We build small packaging and handling machines and sell our own servo axes with them. We need an AC servo motor for the horizontal axes, where nothing has to be held with the power off.

1. Output: 1 kW at 3000 rpm, 3.19 N m continuous and 9.56 N m peak. Top speed 5000 rpm, where torque may fall. It must turn smoothly at low speed.
2. Supply: our existing drive gives three-phase 200 V, 6.5 A continuous and 17 A for short peaks.
3. Machine side: 80 mm square flange, pilot 70 h7 and 3 mm high, four M6 screws on a 90 mm circle. Shaft end 16 h6, 40 mm long, with a 5 mm key.
4. Space: at most 240 mm long with the shaft end, 110 mm high and 100 mm wide over the cable exits. At most 4.5 kg.
5. Shaft load: 255 N sideways at the middle of the shaft end and 98 N along it, either way. Bearings to last 20,000 hours at 3000 rpm.
6. Heat: full continuous output in 40 °C air, bolted to an aluminium plate of 250 x 250 x 12 mm.
7. Feedback: 2500 pulses a turn, one index and three commutation signals, as differential pairs on 5 V.
8. Protection to IP55, except at the shaft exit and the connectors, which sit in a dry enclosure.
9. Separate power and signal leads, to mate with the four-pole Universal MATE-N-LOK and fifteen-pole Mini-Universal MATE-N-LOK connectors on our drive cables. They must not plug in the wrong way.
10. Most returned motors have a failed encoder. It must be replaceable without taking out the rotor.
11. Volume is 10,000 a year. This is a middle-priced product: cost counts, but a stopped machine costs our customer more.

**Design reasoning**

**What the torque asks of 80 mm**

The output is consistent: 3.19 N m at 314 rad/s is 1.0 kW. The flange fixes the width, so torque has to come from length. I take a rotor 40 mm across and a core 71 mm long. The shear stress in the gap is then 3.19 / (2π x 0.020² x 0.071) = 18 kPa continuous, and three times that at peak, which is reasonable for strong magnets and a short overload.

The stator is 75 mm outside and 41 mm inside, which leaves a gap of 0.5 mm. I choose eight poles and twelve teeth, with one coil on each tooth. A distributed winding in 24 slots would also fit the length limit, but each end turn would bridge about 22 mm at mid-slot instead of about 10 mm, and the phases would cross. That adds copper loss, and heat is the tightest limit here.

Each tooth carries 28 turns of 0.85 mm copper, four coils in series to a phase. A mean turn is about 183 mm, so a phase has 112 x 0.183 = 20.5 m of wire and about 0.62 ohm cold. I estimate 0.63 N m per ampere cold and 0.56 hot, so continuous torque takes 3.19 / 0.56 = 5.7 A. At 17 A the iron begins to saturate, and I estimate a peak of about 10.1 N m cold but only 9.15 N m hot. Thirty turns would give at most 9.15 x 30/28 = 9.8 N m hot, barely enough, and the winding's own voltage, about 38 V per 1000 rpm, would rise to 38 x 30/28 x 5 = 204 V at top speed, above the supply. I keep 28 turns for now, and the hot shortfall with them. The buyer must say whether the drive can weaken the field at top speed: if so, thirty turns of thinner wire go in, as the slot has no room for two more of 0.85 mm beside the needle's lane, and hot peak and heating are tested with them; if not, whether 9.15 N m will do.

Twelve teeth and eight poles cog every 15 degrees. The magnets therefore lie in two rows turned 7.5 degrees against each other, half a period, so the main cogging cancels. The tongue that keys the rotor sheets to the shaft sits half the skew off a pole, so the second row is the first turned over and one die makes both. At 5000 rpm each 8.3 g magnet pulls outward with 0.0083 x 524² x 0.0183 = 42 N, or 0.1 MPa on its seat. Epoxy bears over ten times that even hot, and a wound aramid band secures it.

**A frame open at both ends**

A one-piece cast body with the flange on it would save a joint. Over 103 mm, though, a core drafted at 1.5 degrees leaves 2.7 mm a side to bore away. I use a 6063 extrusion, sawn and bored, with A380 die castings at the ends. The stator drops into the heated housing from the rear, and the rotor enters from the front.

The stator is 0.09 mm larger than its bore. Aluminium outgrows steel by 75 x 11e-6 x 98 = 0.08 mm when the frame warms by 98 K, so the grip nearly vanishes. A shallow band in the bore, 22 mm long, holds retaining compound. Peak torque puts 9.56 / 0.0375 = 255 N on about 5200 mm², or 0.05 MPa, where such compounds keep several MPa at this heat. A spring pin only clocks the stack.

**Bearings and shaft**

The bearing centres are 117.5 mm apart, and the side load acts 27 mm ahead of the front one. That gives 255 x 144.5 / 117.5 = 314 N in front and 59 N behind. The front bearing is a 6204, held both ways by a shoulder and circlip on the shaft and by the flange and a cap. The rear is a 6202 that floats under a 90 N wave washer. A second 6204 would be 47 mm across and could not pass the 41 mm stator bore.

With an outward pull the front bearing sees 98 + 90 = 188 N of thrust. Its equivalent load is 0.56 x 314 + 2 x 188 = 552 N. Against a rating of 12.7 kN that gives about 68,000 hours at 3000 rpm, so grease will set the life. All bearings get polyurea grease for 150 °C.

The shaft is C45. Behind the output keyway a full circle of 13 mm remains, and peak torque puts 22 MPa of shear on it. The side load adds 12 MPa of bending at the 15.5 mm grinding groove. Trebled for notches and combined, that is about 120 MPa, against some 250 MPa that C45 bears in endless reversal.

**The encoder as a unit of its own**

The code disc could sit directly on the motor shaft, with the sensor on the frame. But from the front bearing to the encoder's feet the warm frame outgrows the shaft by about 130 x 11e-6 x 95 = 0.14 mm, and that would change the optical gap. Replacing the encoder would also mean aligning loose optics. I give it two 6801 bearings in a turned aluminium body, so disc, lamp and sensor keep their places. A 0.3 mm leaf spring stops the body from turning and gives way along the shaft.

The tracks lie at a radius of 14.5 mm, where 2500 lines have a pitch of 36 µm. One set screw lands on a flat of the shaft and clocks the commutation tracks to the magnets. Slots in the spring's feet allow almost 5 degrees of trim each way.

**Heat**

Hot copper alone loses about 3 x 5.7² x 0.91 = 89 W. I estimate 135 W in all, with the winding near 140 °C and the encoder between 100 and 114 °C. The slot insulation is of class F, 155 °C, and the seals are FKM. The encoder's lamp, sockets and lead are specified for 125 °C, and its sensor needs a grade for 120 °C, so the margin there is thin. There is no temperature sensor in the winding; the drive must work out the heating from the current, and the buyer must confirm that it can. In 40 °C air the frame warms by 98 K from 20 °C, to about 118 °C, and burns at a touch, so the machine needs a perforated guard round the motor. That holds back some air, so the heat test must be run with it on. How far it stands off, how it is perforated and where it is fixed still have to be worked out with the buyer: it must itself stay cool enough to touch, let both leads out and come off for the encoder.

**Leads and seals**

Three power cores run from a passive ring board, which joins the coils in star, through a bushed window in the housing. A die-cast hood covers the window and the earth screw. The signal lead leaves through the encoder cover. Each lead turns along the wall in an elbow grommet, clamped in a notch that opens at the rim, so a ready-made lead drops in sideways. Both plugs are keyed and latching, and the power plug's earth pin meets first.

O-rings seal the two spigots. Flat gaskets 2 mm thick seal cover and hood, where metal stops leave a gap of 1.55 mm. The squeeze is then 0.45 mm however hard the screws are driven. Screws whose holes lead inside get sealing washers.

**Volume and assembly**

At 10,000 a year, dies pay for the castings, the moulded insulators and the interlocking core sheets. Bearing seats, spigots and the pilot are turned afterwards.

The stator is stacked, lined, wound, soldered to its board, varnished and shrunk in. The power lead is soldered on from the open rear end and the hood closed. The bracket follows. The balanced rotor, with both bearings, flange and cap on it, slides in from the front. The encoder follows, is trimmed against the winding's voltage with the motor spinning, and gets its cover last.

For service, four screws free the cover, and the signal lead unplugs from the encoder's board. Two set screws and two foot screws then free the encoder, and the rotor stays in.

**Check against the brief**

The model below still has 28 turns, the 90 N wave washer, a bare encoder board and no guard. It is not released until the buyer has answered, the winding that follows from the answer is tested, a stronger washer is in and the encoder board is laid out. The guard is part of the machine, which must not run without it.

1. Continuous torque: to be tested; the estimate needs 5.7 A. Peak torque: met cold by estimate, missed hot, at 9.15 N m against 9.56. Top speed: to be tested, as the winding makes about 190 V there and leaves little for current. Smoothness: to be tested.
2. Supply: 5.7 A against 6.5 A, by estimate; the hot peak is short at 17 A.
3. Machine faces: met, with 80 mm square, pilot 70 h7 x 3, four M6 holes on 90 mm, and a 16 h6 shaft end with a 5 mm key, which reaches 40 mm from the flange face; the first 3.5 mm of that are a 20 mm shoulder.
4. Size: met by the motor, at 214 mm long of 240, 97 mm high of 110 and 88.5 mm of 100 over nameplate and signal grommet; the guard comes on top, and the buyer must say whether the machine has room for it. Mass: met, at 3.8 kg of 4.5.
5. Bearing fatigue life: met, at 68,000 hours against 20,000. Shaft load: met sideways and outward, but open inward, as a full push of 98 N overcomes the 90 N preload and lets the shaft shift by the circlip's 0.1 mm of play and the bearing's own. A wave washer that keeps over 98 N when warm must go in, and the life be worked out anew. Grease life at heat: to be tested.
6. Heat: to be tested, the encoder first.
7. Feedback: not shown yet. The disc has the tracks, but the encoder board is drawn bare: sensor, line drivers and sockets must still be laid out on it. The sensor's temperature grade, optical radius and pin list must be confirmed with its supplier.
8. IP55: to be tested on the body. The shaft has no seal, only a 0.3 mm gap in the cap, so the dry enclosure is essential.
9. Leads: met, by two leads with a four-pole and a fifteen-pole plug of the series asked for, both keyed.
10. Encoder replacement: met, but a new one has to be trimmed.
11. Cost: the processes suit the volume; not costed.

design.py (build123d, millimetres) builds the pieces and their assembly, and ends with product, the parts list, where each made piece names the folder of its shop programs. Its other words: bodies: what moves as one, the first standing still; joins: how the copies of a body hold; joints: a tree, each at 0 in the pose drawn; flexible: thin and springy; cables: drawn only; order: each copy with the way it comes from, and how far; show: about six seconds of the product at work; stands: false if it is held, hung or bolted down; mounted: what a wall, door or bench holds; in_place: wound, tied or threaded where it sits; carries: the load of its use; yearly: how many are made in a year; spec: the ratings, loads, sizes and flows of such a product; drives: what moves each axis; tools: tool points with their payload; tolerances: datums, sizes and fits that matter, by piece. Part 1 of 2:

FILE: design.py
"""Pieces are drawn in the motor's frame: Z along the shaft from the mounting face to the rear, Y up."""
import functools
from math import copysign, cos, radians, sin, tan

from build123d import *


# Body section: four flats with a relief at each corner for the mounting screws
HALF = 40
LOBE = 26
LOBE_R = 2
RELIEF_R = 7.5
GROOVE_X = (17, 19.5, 21.5)
GROOVE_DEPTH = (1.2, 0.5)

# Stations along the shaft
FLANGE_T = 8
HOUSING_Z0, HOUSING_Z1 = 16.5, 119.5
BRACKET_Z1 = 127
GASKET_T, GASKET_W, GASKET_GAP = 2, 3, 1.55  # cover and hood squeeze their gaskets by 0.45
COVER_Z0, COVER_Z1 = BRACKET_Z1 + GASKET_GAP, 174

# Die castings
STOCK = 0.5  # on machined faces
DRAFT_OUT, DRAFT_IN = 1.5, 2.5
CAST_R, ROOT_R = 1, 0.6

# Screws: clearance holes to ISO 273, pitches to ISO 261
CLEAR = {2: 2.4, 3: 3.4, 4: 4.5, 6: 6.6}
PITCH = {2: 0.4, 3: 0.5, 4: 0.7}
WASHER_BORE, WASHER_D, WASHER_T = 3.1, 6, 1  # seals each screw whose hole leads inside

# Front flange: standard 80 mm servo face, pilot 70 h7, four M6 on a 90 circle
FLANGE_CORNER = 6
PILOT_D, PILOT_H = 70, 3
MOUNT_PCD = 90
FLANGE_SCREW = (22, 36)
FLANGE_NOTCH_W, FLANGE_NOTCH_Z = 8.6, 5
NECK_RELIEF_R = 5.8  # seats an M6 cap screw on the standard circle, bare or on a small washer (ISO 7092)
FLANGE_WEB_Z, FLANGE_HUB_R, FLANGE_HUB_Z = 4, 27, 16
FLANGE_RIB_T, FLANGE_RIB_Z, FLANGE_BOSS_D = 2.5, 12, 7
FLANGE_CORE_D, CAP_THREAD = 5, 8.5
SHOULDER_D = 42

# Bearing cap
CAP_D, CAP_BORE = 62, 20.6
CAP_RELIEF_D, CAP_RELIEF = 40, 1.6
CAP_PLAY, CAP_NIP = 0.1, 0.2  # it stays off the recess's floor and bears on the bearing
CAP_SCREW_R, CAP_SCREW_ANGLES = 26.7, (30, 150, 270)
CAP_SINK_D = 6.3

# Spigots with their O-rings
FRONT_BORE, REAR_BORE = 74, 75
SPIGOT_H, SPIGOT_ID, SPIGOT_PLAY = 4, 70.6, 0.04
ORING_CORD, ORING_GROOVE_W, ORING_GROOVE_DEPTH = 1, 1.4, 0.8
LEAD_IN, EDGE = 0.4, 0.3

# Bearings to ISO 15: bore, outside, width, inner ring's outside
B6204, B6202, B6801 = (20, 47, 14, 28.6), (15, 35, 11, 21.4), (12, 21, 5, 14.9)
SEAT_PLAY, JOURNAL_GRIP = 0.02, 0.01
REAR_BEARING_Z = 119
WAVE_OD, WAVE_ID, WAVE_T, WAVE_GAP = 34.4, 28, 0.4, 1.5

# Stator
SLOTS = 12
SHEET_T, SHEETS = 0.5, 142  # each stack is built to its height within half a sheet
CORE_Z0 = 27
CORE_L = SHEET_T * SHEETS
CORE_Z1 = CORE_Z0 + CORE_L
LOCK_D, LOCK_H, LOCK_GRIP = 1.2, 0.3, 0.02  # half-sheared pegs lock each sheet to the next in the die
STATOR_LOCK_R, ROTOR_LOCK_R = 31.5, 14
SHRINK_FIT = 0.09
BOND_Z0, BOND_Z1, BOND_DEPTH = 52, 74, 0.1  # a band of the bore holds retaining compound for 180 C, which carries the torque when heat eases the fit
PIN_D, PIN_L, PIN_Z = 5, 5, 90  # spring pin to ISO 8752: it only clocks the stack
PIN_NOTCH_W, PIN_NOTCH_Y = 5.2, 36.1
STATOR_BORE = 41
TOOTH_W = 6.4
SLOT_MOUTH, SLOT_TOP, SLOT_BOTTOM, SLOT_R, SLOT_TOP_R = 2.9, 22.1, 33.4, 0.7, 0.3

# Insulation of class F (155 C), with the wire's enamel and the varnish for 180 C
# Each liner turns in under the tooth tips, lines the slot's mouth and stands out of the stack, so that every way from wire to iron is 2.5 or longer.
LINER_T, LINER_PLAY, LINER_LIP_Y, LINER_OVERHANG = 0.19, 0.03, 20.7, 2.5
LINER_L = CORE_L + 2 * LINER_OVERHANG
LINING = LINER_T + 2 * LINER_PLAY
WEDGE_W, WEDGE_T = 4.8, 0.35  # it lies on both lips of the liner
INSULATOR_T, INSULATOR_H = 1, 11.7
INSULATOR_BORE, INSULATOR_WALL = 41.6, (33.9, 34.8)
GUARD_W, GUARD_T, GUARD_H, GUARD_Y = 6.2, 1.1, 8, 22

# Winding: 28 turns of grade 2 wire a tooth in four nested layers, as (layer, row)
# The layers step back from the slot's middle and leave a lane of 2.5 from mouth to floor, for the 2 mm needle and between the phases.
WIRE_D, ENAMELLED_D, WIRE_PITCH = 0.85, 0.92, 0.94
LAYER_PITCH = WIRE_PITCH * sin(radians(60))
LAYER_ROWS = [range(11), range(9, 0, -1), range(5, 11), range(9, 7, -1)]
TURNS = [(layer, row) for layer, rows in enumerate(LAYER_ROWS) for row in rows]
WIRE_X0, WIRE_Y0 = TOOTH_W / 2 + LINING + ENAMELLED_D / 2, 22.95
CROSSOVER_RISE = (0, 0.7, 0.9, 1.9, 1.1, 1.8, 2)  # at the rear each layer rides over the crossovers of the one below
LEAD_TIP = 0.6

# Ring board
BOARD_T = 1.6
RING_BOARD_Z = CORE_Z1 + INSULATOR_H
RING_BOARD_OD, RING_BOARD_ID = 2 * INSULATOR_WALL[1], 41.4
COIL_HOLE_D, PHASE_HOLE_D = 1.1, 1.7
FIRST_TEETH, PHASE_PAD_R = (11, 0, 1), 24.3  # the pads of U, V and W stand over the slots, beside their own first coils and clear of all end turns

# Rotor
POLES, SKEW = 8, 7.5
ROTOR_D, BAND_T = 40, 0.2
MAGNET_W, MAGNET_T, MAGNET_CROWN_R = 12.4, 3, 15
MAGNET_L = 35  # the two rows leave 1 free between the balance rings
MAGNET_SEAT = ROTOR_D / 2 - BAND_T - MAGNET_T
MAGNET_PLAY = 0.1
ROTOR_RIB_D = 37
CORE_SEAT_D, CORE_GRIP = 22, 0.03
TONGUE_W, TONGUE_X = 4.9, 9.8  # carries the torque; it lies half the skew off a pole, so that the second row is the first turned over
CORE_KEYWAY_X = 9.6
BALANCE_D, BALANCE_T, BALANCE_GRIP = 38, 6, 0.06
BALANCE_BORE = CORE_SEAT_D + CORE_GRIP - BALANCE_GRIP
BALANCE_RECESS_D, BALANCE_RECESS = 31, 0.5  # clears the end sheet's pegs

# Shaft: end 16 h6 x 40, keyway to DIN 6885, centre holes to DIN 332
SHAFT_D, SHAFT_L, SHAFT_CHAMFER = 16, 40, 1
SHAFT_STEP_Z = -3.5
KEY_W, KEY_L, KEYWAY_DEPTH, KEYWAY_L = 5, 25, 3, 30
KEYWAY_W = 4.965  # 5 P9, cut near its low limit, so that it grips an h9 key; the key lies on the far side
CENTRE_D, CENTRE_CONE_D, CENTRE_DEPTH = 2.5, 4.5, 5
COLLAR_D, NECK_D = 26, 19
CIRCLIP_D, CIRCLIP_T, CIRCLIP_GROOVE_W = 19, 1.2, 1.3  # DIN 471
UNDERCUT = 0.25  # run-out for the grinding wheel
STUB_D, STUB_Z0, STUB_Z1 = 7, 130.5, 152
STUB_PLAY = 0.02
FLAT_R, FLAT_Z0, FLAT_ANGLE, FLAT_CUTTER_R = 3, 135.5, 45, 4  # a set screw bears on this flat and clocks the encoder's tracks to the magnets

# Housing top
EXTRUDED_BORE = 73
WINDOW_W, WINDOW_L, WINDOW_Z = 20, 8, 109.9
BUSH_WALL, BUSH_H, BUSH_PLAY, BUSH_RIM, BUSH_RIM_T = 0.8, 3.2, 0.1, 0.9, 0.7
EARTH_AT, LUG_T, LUG_L = (-10.6, 93.8), 0.8, 7.5
BRACKET_SCREW = (21, 35)
BRACKET_CBORE_D, BRACKET_CBORE = 6.5, 4.3
FLANGE_THREAD, BRACKET_THREAD = 10, 7.5

# Rear bracket
PLATFORM_D, PLATFORM_Z = 73.4, 129.5
BRACKET_WEB_Z = 125.5
HUB_D, HUB_Z0, HUB_Z1, HUB_BORE = 42, 118, 134, 24
HUB_FLOOR_Z = REAR_BEARING_Z + B6202[2] + WAVE_GAP
BRACKET_RIB_Z, BRACKET_BOSS_Z = 120.5, 122.5
COVER_THREAD = 4.8  # blind, as it lies outside the O-ring

# Encoder cover, with the raised outlet that begins on the bracket
OUTLET_W, OUTLET_Y, OUTLET_Z0, OUTLET_Z1 = 26, 45, 124, 139
OUTLET_BOSS_W, OUTLET_BOSS_Y, OUTLET_BOSS_Z = 14, 48, 138
COVER_PARTING = COVER_Z0 - STOCK
COVER_DRAFT_OUT, COVER_DRAFT_IN = 0.75, 1.5
COVER_WALL, COVER_END_T = 2, 2.5
COVER_NOTCH, COVER_NOTCH_Z = (31.3, 17.2), 167
COVER_SCREW = (35, 21)
STOP_RIB_R, STOP_RIB_T, STOP_RIB_DRAFT = 34.2, 2.2, 1  # four ribs, turned with the rim, land on the bracket and set the gasket's squeeze
COVER_PILOT_D = PLATFORM_D + 0.3

# Hood
HOOD_W, HOOD_TOP_W = 34, 23
HOOD_Y0, HOOD_SHOULDER_Y, HOOD_Y1 = HALF + GASKET_GAP, 47, 57
HOOD_Z0, HOOD_Z1 = 84, 117
HOOD_TOP_Z0, HOOD_TOP_Z1 = 86.5, 111.5
HOOD_WALL = 2
HOOD_SCREW_X, HOOD_SEAT_Y, HOOD_NOTCH_W = 12, 47.5, 7.9
HOOD_SCREWS = [(HOOD_SCREW_X, 94), (-HOOD_SCREW_X, 103)]  # the far one stands forward of the power lead
HOOD_FOOT_X, HOOD_FOOT_W, HOOD_FOOT_L = 9, 2.3, 3.6  # a foot beside each screw lands on the housing and sets the gasket's squeeze
HOOD_PEG_W = 2.4  # two more feet stand in opposite corners of the gasket and place it

# Flying leads: each leaves on the far side through an elbow grommet, which is clamped in a notch of the rim
LEAD_D, CORE_D = 6, 1.75
GROMMET_R, GROMMET_FLANGE_R, GROMMET_FLAT, GROMMET_SQUEEZE, GROMMET_DRAFT = 4.2, 5.2, 4.4, 0.2, 3
GROMMET_FLANGE_T, GROMMET_BORE, GROMMET_AXIS, GROMMET_L = 1.3, 5.5, 4.3, 8
POWER_EXIT = (HOOD_W / 2 - 0.15, HOOD_Y0 + GROMMET_FLAT, 105.5)
SIGNAL_EXIT = (HALF - 0.1, 12, COVER_Z0 + GROMMET_FLAT)
DORMER_R = 7.4
# The plugs lie on the floor: width, height, length of the body, pitch, and where the lead enters
POWER_PLUG, POWER_PLUG_AT = (26.7, 7.6, 15.5, 6.35), (68, 152)
SIGNAL_PLUG, SIGNAL_PLUG_AT = (22.4, 14, 13, 4.14), (66, 119)
PLUG_SHELL_L, PLUG_NOSE_L = 12, 11

# Encoder
ENCODER_D, ENCODER_Z0, ENCODER_Z1 = 48, 142, 158
ENCODER_BOSS_D, ENCODER_BOSS_H = 38, 1.5
ENCODER_LIP_D, ENCODER_LIP, ENCODER_ROOM_D = 18.5, 1, 37
SHIM_BORE, SHIM_D, SHIM_T = 12.1, 15, 0.2  # between the inner rings, so that the outer rings can be bonded under a preload
ENCODER_FLOOR_Z = ENCODER_Z0 + ENCODER_LIP + 2 * B6801[2] + SHIM_T
ENCODER_HUB_Z0, SET_SCREW_Z, SET_SCREW_ANGLES = 135, 138, (FLAT_ANGLE, FLAT_ANGLE + 90)  # a pole pair apart: either one may take the flat
DISC_D, DISC_BORE, DISC_T, DISC_Z, DISC_SEAT_D = 35, 12, 1, 155.5, 19  # the seat leaves the rear outer ring free for its preload weight
LAMP_R, LAMP_Z, LAMP_HOLE_D, LAMP_SEAT_D = 14.5, 146, 3.1, 4  # lamp, lens, tracks and sensor lie on the optical radius of the iC-PT33 series
# The lamp's 0.05 emitter lies in the focus of the lens, which sends the light through the disc parallel within 0.25 degrees.
LAMP_H, LENS_D, LENS_EDGE_T, LENS_T, LENS_SEAT_D = 3, 4, 1, 1.7, 4.05
LENS_Z, BEAM_D, BEAM_Z = ENCODER_FLOOR_Z - LENS_EDGE_T, 3.6, 148.5
BOARD_SCREW_R, BOARD_SCREW_ANGLES, BOARD_HOLE_D = 21, (60, 170, 305), 2.2
SPRING_SCREW_R, SPRING_SCREW_ANGLES = 15.2, (90, 210, 330)
M2_THREAD = 5.5
LEAD_PLUG_X, LAMP_PLUG_Y, SOCKET_PITCH = 19, 22, 1  # the mouths of the board's two Micro Mate sockets
SPRING_T, SPRING_W, SPRING_BEND_R, SPRING_BORE, SPRING_LAMP_D = 0.3, 16, 1.2, 22, 4.6
SPRING_LEG_X, SPRING_FOOT_X, SPRING_TOE_X, SPRING_SLOT_L = 25.5, 30, 34.5, 8  # the long arms give way as the housing grows with heat

# Labels: width, height, corner radius, station of the middle
LABEL_T = 0.1
NAMEPLATE, WARNING = (46, 33, 1.5, 66.5), (25, 17, 2, 151.5)


def polar(r, angle):
    return r * cos(radians(angle)), r * sin(radians(angle))


def corners(x, y):
    return [(x, y), (-x, y), (-x, -y), (x, -y)]


MOUNT_HOLES = corners(*polar(MOUNT_PCD / 2, 45))
CAP_SCREWS = [polar(CAP_SCREW_R, a) for a in CAP_SCREW_ANGLES]
BOARD_SCREWS = [polar(BOARD_SCREW_R, a) for a in BOARD_SCREW_ANGLES]
SPRING_SCREWS = [polar(SPRING_SCREW_R, a) for a in SPRING_SCREW_ANGLES]
SPRING_FEET = [(SPRING_FOOT_X, 0), (-SPRING_FOOT_X, 0)]
SLOT_PITCH = 360 / SLOTS
STATOR_LOCKS, ROTOR_LOCKS = [polar(STATOR_LOCK_R, a) for a in (30, 150, 270)], [polar(ROTOR_LOCK_R, a) for a in (60, 180, 300)]
PHASE_PADS = [polar(PHASE_PAD_R, 90 + (tooth + 0.5) * SLOT_PITCH) for tooth in FIRST_TEETH]


def rearward(z):
    return Plane.XY.offset(z)


def forward(z):
    return Plane((0, 0, z), x_dir=(-1, 0, 0), z_dir=(0, 0, -1))


def upward(y):
    """A level plane; a sketch on it is drawn in -x and z."""
    return Plane((0, y, 0), x_dir=(-1, 0, 0), z_dir=(0, 1, 0))


def lean(height, angle):
    return height * tan(radians(angle))


def profile(points, rounded=(), radius=CAST_R):
    """Half a section about the shaft, from (radius, z) points; those whose numbers are listed get the radius."""
    with BuildSketch(Plane.XZ) as sketch:
        with BuildLine():
            Polyline(*points, close=True)
        make_face()
        if rounded:
            fillet([sketch.vertices().sort_by_distance((*points[k], 0))[0] for k in rounded], radius)
    return sketch.sketch


def inside_corners(part):
    """The edges at which two faces meet in a sharp inside corner."""
    normals = {}
    for face in part.faces():
        for edge in face.edges():
            normals.setdefault(edge, []).append(face.normal_at(edge @ 0.5))
    sharp = {edge: pair[0] - pair[1] for edge, pair in normals.items() if len(pair) == 2 and pair[0].get_angle(pair[1]) > 20}
    return ShapeList(edge for edge, across in sharp.items() if part.is_inside(edge @ 0.5 + 0.03 * across.normalized()))


def body_section(plane, inset=0, relief=RELIEF_R):
    with BuildSketch(plane) as sketch:
        Rectangle(2 * (HALF - inset), 2 * (LOBE - inset))
        Rectangle(2 * (LOBE - inset), 2 * (HALF - inset))
        by_radius = sketch.vertices().sort_by_distance((0, 0, 0))
        fillet(by_radius[:4], relief)
        fillet([sketch.vertices().sort_by_distance(v)[0] for v in by_radius[4:]], LOBE_R)
    return sketch.sketch


def drafted_body(plane, height, angle, inset=0, relief=RELIEF_R):
    """The body's section, narrowing from the die's parting plane."""
    with BuildPart() as block:
        extrude(body_section(plane, inset, relief), height)
        draft(block.faces().filter_by(Plane.XY, reverse=True), plane, angle)
    return block.part


def outlet_section(plane, inset=0):
    with BuildSketch(plane) as sketch:
        with Locations((0, OUTLET_Y - inset)):
            RectangleRounded(OUTLET_W - 2 * inset, OUTLET_Y - LOBE, CAST_R, align=(Align.CENTER, Align.MAX))
    return sketch.sketch


def spigot_groove(bore, z):
    """The O-ring groove of a spigot for that bore, about z."""
    r, w = bore / 2 - ORING_GROOVE_DEPTH, ORING_GROOVE_W / 2
    return profile([(r, z - w), (bore / 2, z - w), (bore / 2, z + w), (r, z + w)])


FRONT_ORING_Z, REAR_ORING_Z = HOUSING_Z0 + SPIGOT_H / 2, HOUSING_Z1 - SPIGOT_H / 2
CAP_FLOOR_Z = CAP_NIP
FLANGE_OUT = 60  # a radius beyond the corners


@functools.cache
def flange_casting():
    end, face = HOUSING_Z0 + SPIGOT_H + STOCK, HOUSING_Z0 + STOCK
    top, seat, floor = -PILOT_H - STOCK, B6204[1] / 2 - 0.3, B6204[2] - STOCK
    with BuildPart() as casting:
        with BuildSketch(forward(FLANGE_T)):
            Circle(FLANGE_OUT)
        extrude(amount=FLANGE_T + STOCK)
        add(drafted_body(rearward(FLANGE_T), face - FLANGE_T, DRAFT_OUT, relief=NECK_RELIEF_R))
        fillet(inside_corners(casting.part), ROOT_R)
        # The plate's outline, with draft both ways from the parting plane
        with BuildSketch(forward(FLANGE_T)) as plate:
            Rectangle(2 * HALF, 2 * HALF)
            chamfer(plate.vertices(), FLANGE_CORNER)
        extrude(amount=HOUSING_Z0, both=True, taper=DRAFT_OUT, mode=Mode.INTERSECT)
        with BuildSketch(forward(-STOCK)):
            Circle(PILOT_D / 2 + STOCK)
        extrude(amount=PILOT_H, taper=DRAFT_IN)
        with BuildSketch(rearward(face)):
            Circle(FRONT_BORE / 2 + STOCK)
        extrude(amount=SPIGOT_H, taper=DRAFT_IN)
        # Cored from the front: the cap's recess and the bearing seat
        revolve(profile([(0, top), (CAP_D / 2 - 0.3, top), (CAP_D / 2 - STOCK, CAP_FLOOR_Z - STOCK), (seat, CAP_FLOOR_Z - STOCK),
                         (seat - lean(floor, DRAFT_IN), floor), (SHOULDER_D / 2 - 0.3, floor), (SHOULDER_D / 2 - STOCK, FLANGE_HUB_Z), (0, FLANGE_HUB_Z)], (2, 4), STOCK), Axis.Z, mode=Mode.SUBTRACT)
        # Cored from the rear: a pocket between hub and rim
        revolve(profile([(0, FLANGE_HUB_Z), (FLANGE_HUB_R, FLANGE_HUB_Z), (FLANGE_HUB_R + lean(FLANGE_HUB_Z - FLANGE_WEB_Z, DRAFT_IN), FLANGE_WEB_Z),
                         (SPIGOT_ID / 2 - lean(end - FLANGE_WEB_Z, DRAFT_IN), FLANGE_WEB_Z), (SPIGOT_ID / 2, end), (0, end)], (2, 3)), Axis.Z, mode=Mode.SUBTRACT)
        with BuildSketch(rearward(FLANGE_WEB_Z - 1)):
            with Locations(*[polar(CAP_SCREW_R + 0.7, a) for a in CAP_SCREW_ANGLES]):
                Circle(FLANGE_BOSS_D / 2)
        extrude(amount=FLANGE_RIB_Z - FLANGE_WEB_Z + 1, taper=DRAFT_IN)
        with BuildSketch(rearward(FLANGE_WEB_Z - 1)):
            with PolarLocations((FLANGE_HUB_R + SPIGOT_ID / 2) / 2, 6):
                Rectangle(SPIGOT_ID / 2 - FLANGE_HUB_R + 2, FLANGE_RIB_T + lean(FLANGE_RIB_Z, DRAFT_IN))
        extrude(amount=FLANGE_RIB_Z - FLANGE_WEB_Z + 1, taper=DRAFT_IN)
        # Core pins take the metal out of the lobes and ears
        with BuildSketch(forward(face)):
            with Locations(*corners(*COVER_SCREW)):
                Circle(FLANGE_CORE_D / 2)
        extrude(amount=face - FLANGE_WEB_Z, taper=3, mode=Mode.SUBTRACT)
        with BuildSketch(forward(face)):
            with Locations(*corners(*FLANGE_SCREW)):
                Circle((CLEAR[4] - STOCK) / 2)
        extrude(amount=face - FLANGE_T, taper=3.5, mode=Mode.SUBTRACT)
        with BuildSketch(rearward(-STOCK)):
            with Locations(*MOUNT_HOLES):
                Circle((CLEAR[6] - STOCK) / 2)
        extrude(amount=FLANGE_T + STOCK, taper=3.5, mode=Mode.SUBTRACT)
        # Open notches for the heads of the four assembly screws
        with BuildSketch(rearward(-STOCK)):
            for x, y in corners(*FLANGE_SCREW):
                SlotCenterPoint((x, y * 1.1), (x, y), FLANGE_NOTCH_W)
        extrude(amount=FLANGE_NOTCH_Z + STOCK, taper=DRAFT_IN, mode=Mode.SUBTRACT)
        fillet(inside_corners(casting.part), ROOT_R)
    return casting.part


FLANGE_FRONT = [(FLANGE_OUT, 0), (PILOT_D / 2, 0), (PILOT_D / 2, LEAD_IN - PILOT_H), (PILOT_D / 2 - LEAD_IN, -PILOT_H), (CAP_D / 2 + EDGE, -PILOT_H), (CAP_D / 2, EDGE - PILOT_H),
                (CAP_D / 2, CAP_FLOOR_Z), (B6204[1] / 2 + LEAD_IN, CAP_FLOOR_Z), ((B6204[1] + SEAT_PLAY) / 2, CAP_FLOOR_Z + LEAD_IN), ((B6204[1] + SEAT_PLAY) / 2, B6204[2]),
                (SHOULDER_D / 2, B6204[2]), (SHOULDER_D / 2, HOUSING_Z0 + 2)]
FLANGE_REAR = [(SPIGOT_ID / 2 - 1, HOUSING_Z0 + SPIGOT_H), (FRONT_BORE / 2 - LEAD_IN, HOUSING_Z0 + SPIGOT_H), ((FRONT_BORE - SPIGOT_PLAY) / 2, HOUSING_Z0 + SPIGOT_H - LEAD_IN),
               ((FRONT_BORE - SPIGOT_PLAY) / 2, HOUSING_Z0), (FLANGE_OUT, HOUSING_Z0)]


def make_front_flange():
    with BuildPart() as flange:
        add(flange_casting())
        revolve(profile([*FLANGE_FRONT, (0, HOUSING_Z0 + 2), (0, -10), (FLANGE_OUT, -10)]), Axis.Z, mode=Mode.SUBTRACT)
        revolve(profile([*FLANGE_REAR, (FLANGE_OUT, 30), (SPIGOT_ID / 2 - 1, 30)]), Axis.Z, mode=Mode.SUBTRACT)
        revolve(spigot_groove(FRONT_BORE, FRONT_ORING_Z), Axis.Z, mode=Mode.SUBTRACT)
        with Locations(*MOUNT_HOLES):
            Hole(CLEAR[6] / 2)
        with Locations(*corners(*FLANGE_SCREW)):
            Hole(CLEAR[4] / 2)
        with Locations(forward(0)), Locations(*CAP_SCREWS):
            Hole(3 / 2, CAP_THREAD)
    return flange.part


def make_bearing_cap():
    r = (CAP_D - CAP_PLAY) / 2
    with BuildPart() as cap:
        revolve(profile([(CAP_BORE / 2 + EDGE, -PILOT_H), (r - EDGE, -PILOT_H), (r, EDGE - PILOT_H), (r, -EDGE), (r - EDGE, 0), (CAP_RELIEF_D / 2, 0),
                         (CAP_RELIEF_D / 2, -CAP_RELIEF), (CAP_BORE / 2, -CAP_RELIEF), (CAP_BORE / 2, EDGE - PILOT_H)]), Axis.Z)
        with Locations(forward(-PILOT_H)), Locations(*CAP_SCREWS):
            CounterSinkHole(CLEAR[3] / 2, CAP_SINK_D / 2, counter_sink_angle=90)
    return cap.part


def housing_section(plane):
    """The extruded profile."""
    with BuildSketch(plane) as sketch:
        add(body_section(Plane.XY))
        for x0, x1, depth in zip(GROOVE_X, GROOVE_X[1:], GROOVE_DEPTH):
            with Locations(*corners((GROOVE_X[0] + x1) / 2, HALF)):
                RectangleRounded(x1 - GROOVE_X[0], 2 * depth, 0.4, mode=Mode.SUBTRACT)
        Circle(EXTRUDED_BORE / 2, mode=Mode.SUBTRACT)
    return sketch.sketch


HOUSING_BORE = [(REAR_BORE / 2 + LEAD_IN, HOUSING_Z1), (REAR_BORE / 2, HOUSING_Z1 - 2 * LEAD_IN),
                (REAR_BORE / 2, BOND_Z1), (REAR_BORE / 2 + BOND_DEPTH, BOND_Z1 - SHEET_T), (REAR_BORE / 2 + BOND_DEPTH, BOND_Z0 + SHEET_T), (REAR_BORE / 2, BOND_Z0),
                (REAR_BORE / 2, CORE_Z0), (FRONT_BORE / 2, CORE_Z0 - 2 * LEAD_IN), (FRONT_BORE / 2, HOUSING_Z0 + 2 * LEAD_IN), (FRONT_BORE / 2 + LEAD_IN, HOUSING_Z0)]


def make_housing():
    with BuildPart() as housing:
        extrude(housing_section(rearward(HOUSING_Z0)), HOUSING_Z1 - HOUSING_Z0)
        revolve(profile([(0, HOUSING_Z1), *HOUSING_BORE, (0, HOUSING_Z0)]), Axis.Z, mode=Mode.SUBTRACT)
        with Locations(forward(HOUSING_Z0)), Locations(*corners(*FLANGE_SCREW)):
            Hole(4 / 2, FLANGE_THREAD)
        with Locations(rearward(HOUSING_Z1)), Locations(*corners(*BRACKET_SCREW)):
            Hole(3 / 2, BRACKET_THREAD)
        # Under the hood: the lead window, the stator's pin, two hood screws and the earth screw
        with BuildSketch(upward(HALF)):
            with Locations((0, WINDOW_Z)):
                SlotOverall(WINDOW_W, WINDOW_L)
            with Locations((0, PIN_Z)):
                Circle(PIN_D / 2)
            with Locations(*[(-x, z) for x, z in (*HOOD_SCREWS, EARTH_AT)]):
                Circle(3 / 2)
        extrude(amount=-10, mode=Mode.SUBTRACT)
    return housing.part


def bush_passage():
    with BuildPart() as passage:
        with BuildSketch(rearward(BUSH_RIM_T)):
            SlotOverall(WINDOW_W - 2 * BUSH_WALL, WINDOW_L - 2 * BUSH_WALL)
        extrude(amount=-BUSH_RIM_T - BUSH_H, taper=0.5)
    return passage.part


def make_lead_bush():  # keeps the phase wires off the window's edges
    with BuildPart() as bush:
        with BuildSketch(), Locations((0, -BUSH_RIM / 2)):
            SlotOverall(WINDOW_W + 2 * BUSH_RIM, WINDOW_L + BUSH_RIM)
        extrude(amount=BUSH_RIM_T)
        with BuildSketch():
            SlotOverall(WINDOW_W - BUSH_PLAY, WINDOW_L - BUSH_PLAY)
        extrude(amount=-BUSH_H, taper=0.5)
        add(bush_passage(), mode=Mode.SUBTRACT)
        fillet(bush.faces().sort_by(Axis.Z)[-1].inner_wires()[0].edges(), BUSH_WALL / 2)
    return bush.part


@functools.cache
def bracket_casting():
    face, end, parting = HOUSING_Z1 - STOCK, HOUSING_Z1 - SPIGOT_H - STOCK, BRACKET_Z1 + STOCK
    hub, seat, floor, platform = HUB_Z0 - STOCK, B6202[1] / 2 - 0.3, HUB_FLOOR_Z - STOCK, PLATFORM_Z + STOCK
    with BuildPart() as casting:
        add(drafted_body(forward(parting), parting - face, DRAFT_OUT))
        extrude(outlet_section(forward(parting)), parting - OUTLET_Z0, taper=DRAFT_IN)
        with BuildSketch(forward(face)):
            Circle(REAR_BORE / 2 + STOCK)
        extrude(amount=SPIGOT_H, taper=DRAFT_IN)
        revolve(profile([(0, parting), (PLATFORM_D / 2 + STOCK, parting), (PLATFORM_D / 2 + 0.3, platform), (HUB_D / 2 + STOCK, platform), (HUB_D / 2 + 0.3, HUB_Z1), (0, HUB_Z1)], (3,)), Axis.Z)
        # Cored from the front: a pocket between hub and rim, and the bearing seat
        revolve(profile([(0, end), (SPIGOT_ID / 2, end), (SPIGOT_ID / 2 - lean(BRACKET_WEB_Z - end, DRAFT_IN), BRACKET_WEB_Z),
                         (HUB_D / 2 + lean(BRACKET_WEB_Z - hub, DRAFT_IN), BRACKET_WEB_Z), (HUB_D / 2, hub), (seat, hub), (seat - lean(floor - hub, DRAFT_IN), floor),
                         (HUB_BORE / 2, floor), (HUB_BORE / 2 - 0.2, HUB_Z1), (0, HUB_Z1)], (2, 3, 6)), Axis.Z, mode=Mode.SUBTRACT)
        with BuildSketch(forward(BRACKET_WEB_Z + 1)):
            with PolarLocations((HUB_D + SPIGOT_ID) / 4, 4, start_angle=45):
                Rectangle((SPIGOT_ID - HUB_D) / 2 + 2, FLANGE_RIB_T + 0.4)
        extrude(amount=BRACKET_WEB_Z + 1 - BRACKET_RIB_Z, taper=2 * DRAFT_IN)
        with BuildSketch(forward(BRACKET_WEB_Z + 1)):
            for x, y in SPRING_FEET:
                SlotCenterPoint((x * 1.08, y), (x, y), FLANGE_BOSS_D)
        extrude(amount=BRACKET_WEB_Z + 1 - BRACKET_BOSS_Z, taper=2 * DRAFT_IN)
        fillet(inside_corners(casting.part), ROOT_R)
    return casting.part


BRACKET_REAR = [(HUB_D / 2, HUB_Z1 + 1), (HUB_D / 2, PLATFORM_Z), (PLATFORM_D / 2 - LEAD_IN, PLATFORM_Z), (PLATFORM_D / 2, PLATFORM_Z - LEAD_IN), (PLATFORM_D / 2, BRACKET_Z1), (FLANGE_OUT, BRACKET_Z1)]
BRACKET_FRONT = [(SPIGOT_ID / 2 - 1, HOUSING_Z1 - SPIGOT_H), (REAR_BORE / 2 - LEAD_IN, HOUSING_Z1 - SPIGOT_H), ((REAR_BORE - SPIGOT_PLAY) / 2, HOUSING_Z1 - SPIGOT_H + LEAD_IN),
                 ((REAR_BORE - SPIGOT_PLAY) / 2, HOUSING_Z1), (FLANGE_OUT, HOUSING_Z1)]
BRACKET_SEAT = [(HUB_D / 2 + 1, HUB_Z0), (B6202[1] / 2 + 0.8, HUB_Z0), ((B6202[1] + SEAT_PLAY) / 2, HUB_Z0 + 0.8), ((B6202[1] + SEAT_PLAY) / 2, HUB_FLOOR_Z), (HUB_BORE / 2 - 1, HUB_FLOOR_Z)]


def make_rear_bracket():
    with BuildPart() as bracket:
        add(bracket_casting())
        revolve(profile([*BRACKET_REAR, (FLANGE_OUT, HUB_Z1 + 1)]), Axis.Z, mode=Mode.SUBTRACT)
        revolve(profile([*BRACKET_FRONT, (FLANGE_OUT, CORE_Z1), (SPIGOT_ID / 2 - 1, CORE_Z1)]), Axis.Z, mode=Mode.SUBTRACT)
        revolve(profile([*BRACKET_SEAT, (HUB_BORE / 2 - 1, CORE_Z1), (HUB_D / 2 + 1, CORE_Z1)]), Axis.Z, mode=Mode.SUBTRACT)
        revolve(spigot_groove(REAR_BORE, REAR_ORING_Z), Axis.Z, mode=Mode.SUBTRACT)
        with Locations(rearward(BRACKET_Z1)):
            with Locations(*corners(*BRACKET_SCREW)):
                CounterBoreHole(CLEAR[3] / 2, BRACKET_CBORE_D / 2, BRACKET_CBORE)
            with Locations(*corners(*COVER_SCREW)):
                Hole(3 / 2, COVER_THREAD)
            with Locations(*SPRING_FEET):
                Hole(3 / 2)
    return bracket.part


def cover_notches(inset=0):
    """The notches for the screw heads, or with an inset the walls round them."""
    with BuildPart() as notches:
        with BuildSketch(forward(COVER_Z1)):
            with Locations(*corners(COVER_NOTCH[0] - inset + 10, COVER_NOTCH[1] - inset + 10)):
                RectangleRounded(20, 20, 2 + inset)
        extrude(amount=COVER_Z1 - COVER_NOTCH_Z + inset * COVER_END_T / COVER_WALL, taper=DRAFT_IN)
        fillet(notches.edges().group_by(Axis.Z)[0], CAST_R / 2)
    return notches.part


def arch(plane, radius, drop, angle=0):
    """A half circle about the plane's origin, with legs that run down by drop and spread at that angle."""
    with BuildSketch(plane) as sketch:
        with BuildLine():
            x, y = polar(radius, angle)
            foot = x + lean(y + drop, angle)
            ThreePointArc((x, y), (0, radius), (-x, y))
            Polyline((-x, y), (-foot, -drop), (foot, -drop), (x, y))
        make_face()
    return sketch.sketch


# A grommet's place: Z points out of the wall, Y into the notch, and the lead leaves along -X.
POWER_PLANE = Plane(POWER_EXIT, x_dir=(0, 0, -1), z_dir=(1, 0, 0))
SIGNAL_PLANE = Plane(SIGNAL_EXIT, x_dir=(0, 1, 0), z_dir=(1, 0, 0))


def grommet_notch(plane, drop):
    with BuildPart() as notch:
        extrude(arch(plane, GROMMET_R - GROMMET_SQUEEZE, drop, GROMMET_DRAFT), COVER_WALL + 1, both=True)
    return notch.part


def make_lead_grommet():
    """Bonded on the lead's sheath and potted round its cores; its flanges pass a pull on to the wall"""
    with BuildPart() as grommet:
        with Locations((GROMMET_R, 0, 0)):
            Box(GROMMET_L + GROMMET_R, 2 * GROMMET_R, GROMMET_AXIS + GROMMET_R, align=(Align.MAX, Align.CENTER, Align.MIN))
        fillet([edge for edge in grommet.edges() if edge.center().Z > 0.1 and edge.center().X > 0.1 - GROMMET_L], 3.8)
        extrude(arch(Plane.XY, GROMMET_FLANGE_R, GROMMET_FLAT), GROMMET_FLANGE_T)
        extrude(arch(Plane.XY, GROMMET_R, GROMMET_FLAT, GROMMET_DRAFT), -COVER_WALL)
        extrude(arch(rearward(-COVER_WALL), GROMMET_FLANGE_R, GROMMET_FLAT), -GROMMET_FLANGE_T)
        add(grommet_bores(), mode=Mode.SUBTRACT)
    return grommet.part


def grommet_bores(past=0):
    """The sheath's bore along the wall, and the cores' bore through it."""
    with BuildPart() as sheath:
        with BuildSketch(Plane.YZ.offset(-GROMMET_L - past)), Locations((0, GROMMET_AXIS)):
            Circle(LEAD_D / 2)
        extrude(amount=GROMMET_L + past)
        with Locations(Location((0, 0, GROMMET_AXIS), (0, 90, 0))):
            Sphere(LEAD_D / 2)
    with BuildPart() as cores:
        with BuildSketch(rearward(GROMMET_AXIS)):
            Circle(GROMMET_BORE / 2)
        extrude(amount=-GROMMET_AXIS - COVER_WALL - GROMMET_FLANGE_T - past)
    return [sheath.part, cores.part]


@functools.cache
def cover_block():
    with BuildPart() as block:
        add(drafted_body(rearward(COVER_PARTING), COVER_Z1 - COVER_PARTING, COVER_DRAFT_OUT))
        fillet(block.faces().sort_by(Axis.Z)[-1].edges(), CAST_R)
        add(outlet(0, DRAFT_OUT))
        fillet(inside_corners(block.part), ROOT_R)
        add(outlet_boss())
        add(cover_notches(), mode=Mode.SUBTRACT)
    return block.part


def outlet(inset, angle):
    """The cover's part of the raised outlet, or with an inset the room under it."""
    with BuildPart() as block:
        extrude(outlet_section(rearward(COVER_PARTING), inset), OUTLET_Z1 - inset - COVER_PARTING, taper=angle)
        fillet(block.faces().sort_by(Axis.Z)[-1].edges(), ROOT_R)
    return block.part


def outlet_boss():
    """The round boss on the raised outlet."""
    with BuildPart() as boss:
        extrude(arch(upward(OUTLET_Y - 1).shift_origin((0, OUTLET_Y - 1, OUTLET_BOSS_Z - OUTLET_BOSS_W / 2)), OUTLET_BOSS_W / 2, OUTLET_BOSS_W, DRAFT_OUT), OUTLET_BOSS_W)
        split(bisect_by=rearward(COVER_PARTING))
        split(bisect_by=Plane((0, OUTLET_BOSS_Y, COVER_PARTING), z_dir=(0, -1, -lean(1, DRAFT_OUT))))
        fillet(boss.faces().sort_by(Axis.Y)[-1].edges().filter_by_position(Axis.Z, COVER_Z0, COVER_Z1), 2 * CAST_R)
    return boss.part


@functools.cache
def cover_room():
    with BuildPart() as room:
        add(drafted_body(rearward(COVER_PARTING), COVER_Z1 - COVER_END_T - COVER_PARTING, COVER_DRAFT_IN, COVER_WALL))
        fillet(room.faces().sort_by(Axis.Z)[-1].edges(), 0.8)
        add(outlet(COVER_WALL, DRAFT_IN))
        add(cover_notches(COVER_WALL), mode=Mode.SUBTRACT)
        spread = 2 * lean(COVER_Z1 - COVER_PARTING, STOP_RIB_DRAFT)
        with BuildSketch(forward(COVER_Z1)), PolarLocations(STOP_RIB_R + 3, 4, start_angle=45):
            RectangleRounded(6 + spread, STOP_RIB_T + spread, CAST_R)
        extrude(amount=COVER_Z1 - COVER_PARTING, taper=STOP_RIB_DRAFT, mode=Mode.SUBTRACT)
    return room.part


def cover_notch():
    return grommet_notch(SIGNAL_PLANE, GROMMET_FLAT + STOCK)


@functools.cache
def cover_casting():
    with BuildPart() as casting:
        add(cover_block())
        add(cover_room(), mode=Mode.SUBTRACT)
        fillet(inside_corners(casting.part).filter_by_position(Axis.Z, OUTLET_Z1 + 1, COVER_Z1), ROOT_R)
        add(cover_notch(), mode=Mode.SUBTRACT)
    return casting.part


COVER_RIM = [(FLANGE_OUT, COVER_Z0), (COVER_PILOT_D / 2, COVER_Z0), (COVER_PILOT_D / 2, PLATFORM_Z), (STOP_RIB_R - 1, PLATFORM_Z)]


def make_encoder_cover():
    with BuildPart() as cover:
        add(cover_casting())
        revolve(profile([*COVER_RIM, (STOP_RIB_R - 1, BRACKET_Z1), (FLANGE_OUT, BRACKET_Z1)]), Axis.Z, mode=Mode.SUBTRACT)
        with Locations(rearward(COVER_NOTCH_Z)), Locations(*corners(*COVER_SCREW)):
            Hole(CLEAR[3] / 2, COVER_END_T + 1)
    return cover.part


def make_cover_gasket():
    with BuildPart() as gasket:
        with BuildSketch():
            add([body_section(Plane.XY), outlet_section(Plane.XY)])
            add([body_section(Plane.XY, GASKET_W + 0.05, RELIEF_R + GASKET_W + 0.05), outlet_section(Plane.XY, GASKET_W + 0.05)], mode=Mode.SUBTRACT)
        extrude(amount=GASKET_T)
    return gasket.part


def hood_block(inset):
    """The hood's outside, or with an inset the room under it."""
    skirt, top = lean(HOOD_SHOULDER_Y - HOOD_Y0, DRAFT_IN), HOOD_Y1 - inset
    x0, x1, shoulder = HOOD_W / 2 - inset, HOOD_TOP_W / 2 - inset / 2, HOOD_SHOULDER_Y - inset / 4
    with BuildPart() as block:
        with BuildSketch(Plane.YZ) as side:
            Polygon((HOOD_Y0, HOOD_Z0 + inset), (shoulder, HOOD_Z0 + skirt + inset), (top - 0.6, HOOD_TOP_Z0 + inset), (top, HOOD_TOP_Z0 + 9),
                    (top, HOOD_TOP_Z1 - inset / 2), (HOOD_Y0, HOOD_Z1 - 1.5 * inset), align=None)
            fillet(side.vertices().sort_by(Axis.X)[-3:], CAST_R)
        extrude(amount=HOOD_W, both=True)
        with BuildSketch() as end:
            Polygon((x0, HOOD_Y0), (x0 - skirt, shoulder), (x1, top + 0.01), (-x1, top + 0.01), (skirt - x0, shoulder), (-x0, HOOD_Y0), align=None)
            fillet(end.vertices().sort_by(Axis.Y)[2:], CAST_R)
        extrude(amount=HOUSING_Z1, mode=Mode.INTERSECT)
    return block.part


def hood_notches(inset=0):
    """The notches for the screw heads, or with an inset the bosses under them."""
    with BuildPart() as notches:
        with BuildSketch(Plane.XZ.offset(-HOOD_Y1)):
            for x, z in HOOD_SCREWS:
                SlotCenterPoint((x * 1.3, z), (x, z), HOOD_NOTCH_W + 2 * inset)
        extrude(amount=HOOD_Y1 - (HALF if inset else HOOD_SEAT_Y), taper=DRAFT_IN)
        fillet(notches.edges().group_by(Axis.Y)[0], CAST_R / 2)
    return notches.part


def dormer(inset):
    """The arch over the power lead's grommet, or with an inset the room under it"""
    with BuildPart() as block:
        extrude(arch(POWER_PLANE.offset(1), DORMER_R - inset, GROMMET_FLAT, DRAFT_IN), -HOOD_W / 3)
        split(bisect_by=Plane((HOOD_W / 2 - inset, HOOD_Y0, 0), z_dir=(-1, -lean(1, DRAFT_IN), 0)))
    return block.part


GASKET_OPENING = (HOOD_W - 2 * GASKET_W - 0.1, HOOD_Z1 - HOOD_Z0 - 2 * GASKET_W - 0.1)
HOOD_PEGS = [(side * (GASKET_OPENING[0] - HOOD_PEG_W - 0.1) / 2, (HOOD_Z0 + HOOD_Z1 + side * (GASKET_OPENING[1] - HOOD_PEG_W - 0.1)) / 2) for side in (1, -1)]


@functools.cache
def hood_shell():
    with BuildPart() as shell:
        add([hood_block(0), dormer(0)])
        add(hood_notches(), mode=Mode.SUBTRACT)
    return shell.part


@functools.cache
def hood_room():
    with BuildPart() as room:
        add(hood_block(HOOD_WALL))
        add(hood_notches(1.5), mode=Mode.SUBTRACT)
        fillet(room.edges(Select.NEW).filter_by_position(Axis.Y, HOOD_Y0 + 0.1, HOOD_Y1).filter_by_position(Axis.Z, HOOD_SCREWS[0][1], HOOD_Z1), ROOT_R)
        add(dormer(HOOD_WALL))
        # A corner post carries each peg
        with BuildSketch(upward(HOOD_Y0)):
            with Locations(*[(-x - copysign(2, x), z + copysign(2, x)) for x, z in HOOD_PEGS]):
                RectangleRounded(HOOD_PEG_W + 4.2, HOOD_PEG_W + 4.2, CAST_R)
        extrude(amount=HOOD_Y1 - HOOD_Y0, taper=-DRAFT_IN, mode=Mode.SUBTRACT)
    return room.part


def hood_pins():
    """Core pins for the screw holes."""
    with BuildPart() as pins:
        with BuildSketch(upward(HOOD_Y0)), Locations(*[(-x, z) for x, z in HOOD_SCREWS]):
            Circle((CLEAR[3] - STOCK) / 2)
        extrude(amount=HOOD_SEAT_Y - HOOD_Y0, taper=3.5)
    return pins.part


def hood_notch():
    return grommet_notch(POWER_PLANE, GROMMET_FLAT)


@functools.cache
def hood_casting():
    with BuildPart() as casting:
        add(hood_shell())
        add([hood_room(), hood_pins(), hood_notch()], mode=Mode.SUBTRACT)
        with BuildSketch(upward(HOOD_Y0)):
            with Locations(*[(-copysign(HOOD_FOOT_X, x), z) for x, z in HOOD_SCREWS]):
                RectangleRounded(HOOD_FOOT_W, HOOD_FOOT_L, ROOT_R)
            with Locations(*[(-x, z) for x, z in HOOD_PEGS]):
                RectangleRounded(HOOD_PEG_W, HOOD_PEG_W, CAST_R)
        extrude(amount=-GASKET_GAP, taper=DRAFT_IN)
    return casting.part


def make_hood():
    with BuildPart() as hood:
        add(hood_casting())
        with Locations(upward(HOOD_SEAT_Y)), Locations(*[(-x, z) for x, z in HOOD_SCREWS]):
            Hole(CLEAR[3] / 2)
    return hood.part


def make_hood_gasket():
    with BuildPart() as gasket:
        with BuildSketch():
            with Locations((0, (HOOD_Z0 + HOOD_Z1) / 2)):
                RectangleRounded(HOOD_W, HOOD_Z1 - HOOD_Z0, CAST_R)
                RectangleRounded(*GASKET_OPENING, CAST_R, mode=Mode.SUBTRACT)
        extrude(amount=GASKET_T)
    return gasket.part


def on_flank(y):
    """The point on a tooth's flank at that height in the slot, which points along Y."""
    return lean(y, SLOT_PITCH / 2) - TOOTH_W / 2 / cos(radians(SLOT_PITCH / 2)), y


SLOT_ROOT, SLOT_CORNER = on_flank(SLOT_TOP), on_flank(SLOT_BOTTOM)


def slot_section():
    half = [(SLOT_MOUTH / 2, STATOR_BORE / 2 - 1), (SLOT_MOUTH / 2, SLOT_TOP), SLOT_ROOT, SLOT_CORNER]
    with BuildSketch() as sketch:
        Polygon(*half, *[(-x, y) for x, y in half[::-1]], align=None)
        fillet(sketch.vertices().group_by(Axis.Y)[-1], SLOT_R)
        fillet(sketch.vertices().group_by(Axis.Y)[1], SLOT_TOP_R)
    return sketch.sketch


def stator_section(outside, bore):
    with BuildSketch() as sketch:
        Circle(outside / 2)
        Circle(bore / 2, mode=Mode.SUBTRACT)
        with PolarLocations(0, SLOTS, start_angle=SLOT_PITCH / 2):
            add(slot_section(), mode=Mode.SUBTRACT)
    return sketch.sketch


def pin_notch():
    with BuildSketch() as sketch, Locations((0, PIN_NOTCH_Y)):
        RectangleRounded(PIN_NOTCH_W, 2, 0.3, align=(Align.CENTER, Align.MIN))
    return sketch.sketch


def interlocks(places, d, z):
    with BuildPart() as pegs:
        with BuildSketch(rearward(z)), Locations(*places):
            Circle(d / 2)
        extrude(amount=LOCK_H)
    return pegs.part


def make_stator_lamination():  # the last sheet's pegs stand in the hollows of the end insulator
    with BuildPart() as sheet:
        extrude(stator_section(REAR_BORE + SHRINK_FIT, STATOR_BORE), SHEET_T)
        extrude(pin_notch(), SHEET_T, mode=Mode.SUBTRACT)
        add(interlocks(STATOR_LOCKS, LOCK_D + LOCK_GRIP, SHEET_T))
        add(interlocks(STATOR_LOCKS, LOCK_D, 0), mode=Mode.SUBTRACT)
    return sheet.part


def make_slot_liner():
    with BuildPart() as liner:
        with BuildSketch():
            offset(slot_section(), -LINER_PLAY)
            offset(slot_section(), -LINER_PLAY - LINER_T, mode=Mode.SUBTRACT)
            split(bisect_by=Plane((0, LINER_LIP_Y, 0), z_dir=(0, 1, 0)))
        extrude(amount=LINER_L)
    return liner.part


def make_slot_wedge():
    with BuildPart() as wedge:
        with BuildSketch():
            RectangleRounded(WEDGE_W, LINER_L, 1)
        extrude(amount=WEDGE_T)
    return wedge.part


def saddle(radius, y0, y1):
    """The half-round bed of the end turns on one tooth."""
    with BuildPart() as bed:
        with BuildSketch(Plane.XZ.offset(-y0)):
            with Locations((0, LINER_OVERHANG + LINING)):
                Circle(radius)
                Rectangle(2 * radius, LINER_OVERHANG + LINING, align=(Align.CENTER, Align.MAX))
        extrude(amount=y0 - y1)
        split(bisect_by=Plane.XY)
    return bed.part


def saddle_hollow():
    return saddle(TOOTH_W / 2 - INSULATOR_T, GUARD_Y + 0.3, INSULATOR_WALL[0] - 0.3)


def make_end_insulator():
    inner, outer = INSULATOR_WALL
    foot = lean(INSULATOR_H, 0.6)
    with BuildPart() as ring:
        extrude(stator_section(2 * inner + 1, INSULATOR_BORE), INSULATOR_T)
        revolve(profile([(inner - foot, 0), (outer + foot, 0), (outer, INSULATOR_H), (inner, INSULATOR_H)]), Axis.Z)
        with BuildSketch(rearward(INSULATOR_T)):
            with PolarLocations(GUARD_Y - GUARD_T / 2, SLOTS):
                Rectangle(GUARD_T, GUARD_W)
        extrude(amount=GUARD_H - INSULATOR_T, taper=1)
        with PolarLocations(0, SLOTS):
            add(saddle(TOOTH_W / 2 - 0.01, GUARD_Y - 0.3, inner + 0.3))
            add(saddle_hollow(), mode=Mode.SUBTRACT)
    return ring.part


def coil_legs():
    """Where the wire runs through the slots, in winding order: down one flank of the tooth and back up the other."""
    return [(side * (WIRE_X0 + layer * LAYER_PITCH), WIRE_Y0 + (row + layer % 2 / 2) * WIRE_PITCH) for layer, row in TURNS for side in (-1, 1)]


def coil_stations():
    """The z of both ends of each leg: the start lead, the turns at front and rear by turns, the finish lead."""
    tip = RING_BOARD_Z + BOARD_T + LEAD_TIP
    rear = [CORE_Z1 + LINER_OVERHANG + CROSSOVER_RISE[a[0] + b[0]] for a, b in zip(TURNS, TURNS[1:])]
    return [tip] + [z for back in (*rear, tip) for z in (CORE_Z0 - LINER_OVERHANG, back)]


def coil_leads(tooth):
    """Where the start and the finish of a coil meet the ring board."""
    c, s = polar(1, tooth * SLOT_PITCH)
    return [(x * c - y * s, x * s + y * c) for x, y in (coil_legs()[0], coil_legs()[-1])]


def make_coil():
    legs, ends = coil_legs(), coil_stations()
    with BuildPart() as coil:
        with BuildLine() as wire:
            for k, leg in enumerate(legs):
                run = Line((*leg, ends[k]), (*leg, ends[k + 1]))
                if k + 1 < len(legs):
                    TangentArc(run @ 1, (*legs[k + 1], ends[k + 1]), tangent=run % 1)
        with BuildSketch(rearward(ends[0])), Locations(legs[0]):
            Circle(ENAMELLED_D / 2)
        sweep(path=wire.wire())
    return coil.part

def make_ring_board():
    with BuildPart() as board:
        with BuildSketch():
            Circle(RING_BOARD_OD / 2)
            Circle(RING_BOARD_ID / 2, mode=Mode.SUBTRACT)
            with Locations(*[lead for tooth in range(SLOTS) for lead in coil_leads(tooth)]):
                Circle(COIL_HOLE_D / 2, mode=Mode.SUBTRACT)
            with Locations(*PHASE_PADS):
                Circle(PHASE_HOLE_D / 2, mode=Mode.SUBTRACT)
        extrude(amount=BOARD_T)
    return board.part


# The shaft's lands from the tip: diameter, z at the end
SHAFT_LANDS = [(SHAFT_D, SHAFT_STEP_Z), (B6204[0] + JOURNAL_GRIP, B6204[2]), (COLLAR_D, CORE_Z0 - BALANCE_T), (CORE_SEAT_D + CORE_GRIP, CORE_Z1 + BALANCE_T + 1),
               (NECK_D, REAR_BEARING_Z), (B6202[0] + JOURNAL_GRIP, STUB_Z0), (STUB_D - STUB_PLAY, STUB_Z1)]
SHAFT_GROOVES = [(SHAFT_D - 2 * UNDERCUT, SHAFT_STEP_Z - CIRCLIP_GROOVE_W), (CIRCLIP_D, -CIRCLIP_GROOVE_W), (B6204[0] - 2 * UNDERCUT, B6204[2] - CIRCLIP_GROOVE_W),
                 (CORE_SEAT_D - 2 * UNDERCUT, CORE_Z0 - BALANCE_T), (B6202[0] - 2 * UNDERCUT, REAR_BEARING_Z), (STUB_D - 2 * UNDERCUT, STUB_Z0)]
FLAT_APEX = (0.6, FLAT_R / sin(radians(FLAT_ANGLE)) - 0.6)


def shaft_outline(lands=SHAFT_LANDS):
    """(radius, z) from tip to tail, with a chamfer on the outer corner of each step."""
    points = [(lands[0][0] / 2 - SHAFT_CHAMFER, -SHAFT_L), (lands[0][0] / 2, SHAFT_CHAMFER - SHAFT_L)]
    for (d, z), (next_d, _) in zip(lands, lands[1:] + [(STUB_D - 2, 0)]):
        r, next_r = d / 2, next_d / 2
        points += [(r, z), (next_r - LEAD_IN, z), (next_r, z + LEAD_IN)] if next_d > d else [(r, z - LEAD_IN), (r - LEAD_IN, z), (next_r, z)]
    return points


def centre_hole(plane):
    cone = (CENTRE_CONE_D - CENTRE_D) / 2 / tan(radians(30))
    with BuildPart() as hole:
        revolve(profile([(0, 0), (CENTRE_CONE_D / 2, 0), (CENTRE_D / 2, cone), (CENTRE_D / 2, CENTRE_DEPTH - lean(CENTRE_D / 2, 31)), (0, CENTRE_DEPTH)]), Axis.Z)
    return plane * hole.part


def make_shaft():
    with BuildPart() as shaft:
        revolve(profile([(0, -SHAFT_L), *shaft_outline(), (0, STUB_Z1)]), Axis.Z)
        for d, z in SHAFT_GROOVES:
            revolve(profile([(d / 2, z), (COLLAR_D / 2, z), (COLLAR_D / 2, z + CIRCLIP_GROOVE_W), (d / 2, z + CIRCLIP_GROOVE_W)]), Axis.Z, mode=Mode.SUBTRACT)
        add([centre_hole(rearward(-SHAFT_L)), centre_hole(forward(STUB_Z1))], mode=Mode.SUBTRACT)
        with BuildSketch(Plane.YZ.offset(SHAFT_D / 2 - KEYWAY_DEPTH)), Locations((0, -SHAFT_L)):
            SlotOverall(2 * KEYWAY_L, KEYWAY_W, rotation=90)
        extrude(amount=KEYWAY_DEPTH, mode=Mode.SUBTRACT)
        # The keyway for the rotor sheets' tongues, open to the rear
        with BuildSketch(Plane.YZ.offset(CORE_KEYWAY_X)), Locations((0, (CORE_Z0 + REAR_BEARING_Z) / 2)):
            SlotCenterToCenter(REAR_BEARING_Z - CORE_Z0, KEY_W, rotation=90)
        extrude(amount=KEYWAY_DEPTH, mode=Mode.SUBTRACT)
        # The encoder's flat, which runs out in a cone
        x, y = FLAT_APEX
        with BuildSketch(rearward(FLAT_Z0)):
            Polygon((x, y), (x + FLAT_CUTTER_R, y - FLAT_CUTTER_R), (x + FLAT_CUTTER_R, y), align=None)
        extrude(amount=STUB_Z1 - FLAT_Z0, mode=Mode.SUBTRACT)
        with Locations(Plane((x, y, FLAT_Z0), x_dir=(0, 1, 0), z_dir=(1, 0, 0))):
            Cone(0, FLAT_CUTTER_R, FLAT_CUTTER_R, align=(Align.CENTER, Align.CENTER, Align.MIN), mode=Mode.SUBTRACT)
    return shaft.part


def rotor_section():
    with BuildSketch() as sketch:
        Circle(ROTOR_RIB_D / 2)
        Circle(CORE_SEAT_D / 2, mode=Mode.SUBTRACT)
        with Locations((TONGUE_X, 0)):
            RectangleRounded(3, TONGUE_W, 0.3, align=(Align.MIN, Align.CENTER))
        with PolarLocations(MAGNET_SEAT + MAGNET_T, POLES, start_angle=-SKEW / 2):
            Rectangle(2 * MAGNET_T, MAGNET_W + MAGNET_PLAY, mode=Mode.SUBTRACT)
    return sketch.sketch


def make_rotor_lamination():
    with BuildPart() as sheet:
        extrude(rotor_section(), SHEET_T)
        add(interlocks(ROTOR_LOCKS, LOCK_D + LOCK_GRIP, -LOCK_H))
        add(interlocks(ROTOR_LOCKS, LOCK_D, SHEET_T - LOCK_H), mode=Mode.SUBTRACT)
    return sheet.part


def make_magnet():
    with BuildPart() as magnet:
        with BuildSketch():
            with Locations((MAGNET_SEAT, 0)):
                Rectangle(2 * MAGNET_T, MAGNET_W, align=(Align.MIN, Align.CENTER))
            with Locations((MAGNET_SEAT + MAGNET_T - MAGNET_CROWN_R, 0)):
                Circle(MAGNET_CROWN_R, mode=Mode.INTERSECT)
        extrude(amount=MAGNET_L)
    return magnet.part


def make_ring(bore, outside, width, edge=0):
    with BuildPart() as ring:
        with BuildSketch():
            Circle(outside / 2)
            Circle(bore / 2, mode=Mode.SUBTRACT)
        extrude(amount=width)
        if edge:
            chamfer(ring.edges().filter_by(GeomType.CIRCLE), edge)
    return ring.part


def make_magnet_band():
    return make_ring(ROTOR_D - 2 * BAND_T, ROTOR_D, CORE_L)


BALANCE_INSIDE = [(BALANCE_RECESS_D / 2, BALANCE_T), (BALANCE_RECESS_D / 2, BALANCE_T - BALANCE_RECESS), (BALANCE_BORE / 2 + LEAD_IN, BALANCE_T - BALANCE_RECESS),
                  (BALANCE_BORE / 2, BALANCE_T - BALANCE_RECESS - LEAD_IN)]


def make_balance_ring():
    r, bore = BALANCE_D / 2, BALANCE_BORE / 2
    with BuildPart() as ring:
        revolve(profile([*BALANCE_INSIDE, (bore, LEAD_IN), (bore + LEAD_IN, 0), (r - LEAD_IN, 0), (r, LEAD_IN), (r, BALANCE_T - LEAD_IN), (r - LEAD_IN, BALANCE_T)]), Axis.Z)
    return ring.part


ENCODER_BORE = [(ENCODER_ROOM_D / 2, ENCODER_Z1), (ENCODER_ROOM_D / 2, ENCODER_FLOOR_Z), (B6801[1] / 2 + LEAD_IN, ENCODER_FLOOR_Z), ((B6801[1] + SEAT_PLAY) / 2, ENCODER_FLOOR_Z - LEAD_IN),
                ((B6801[1] + SEAT_PLAY) / 2, ENCODER_Z0 + ENCODER_LIP), (ENCODER_LIP_D / 2, ENCODER_Z0 + ENCODER_LIP), (ENCODER_LIP_D / 2, ENCODER_Z0)]
ENCODER_FRONT = [(ENCODER_BOSS_D / 2, ENCODER_Z0), (ENCODER_BOSS_D / 2, ENCODER_Z0 + ENCODER_BOSS_H), (ENCODER_D / 2 - LEAD_IN, ENCODER_Z0 + ENCODER_BOSS_H), (ENCODER_D / 2, ENCODER_Z0 + ENCODER_BOSS_H + LEAD_IN)]
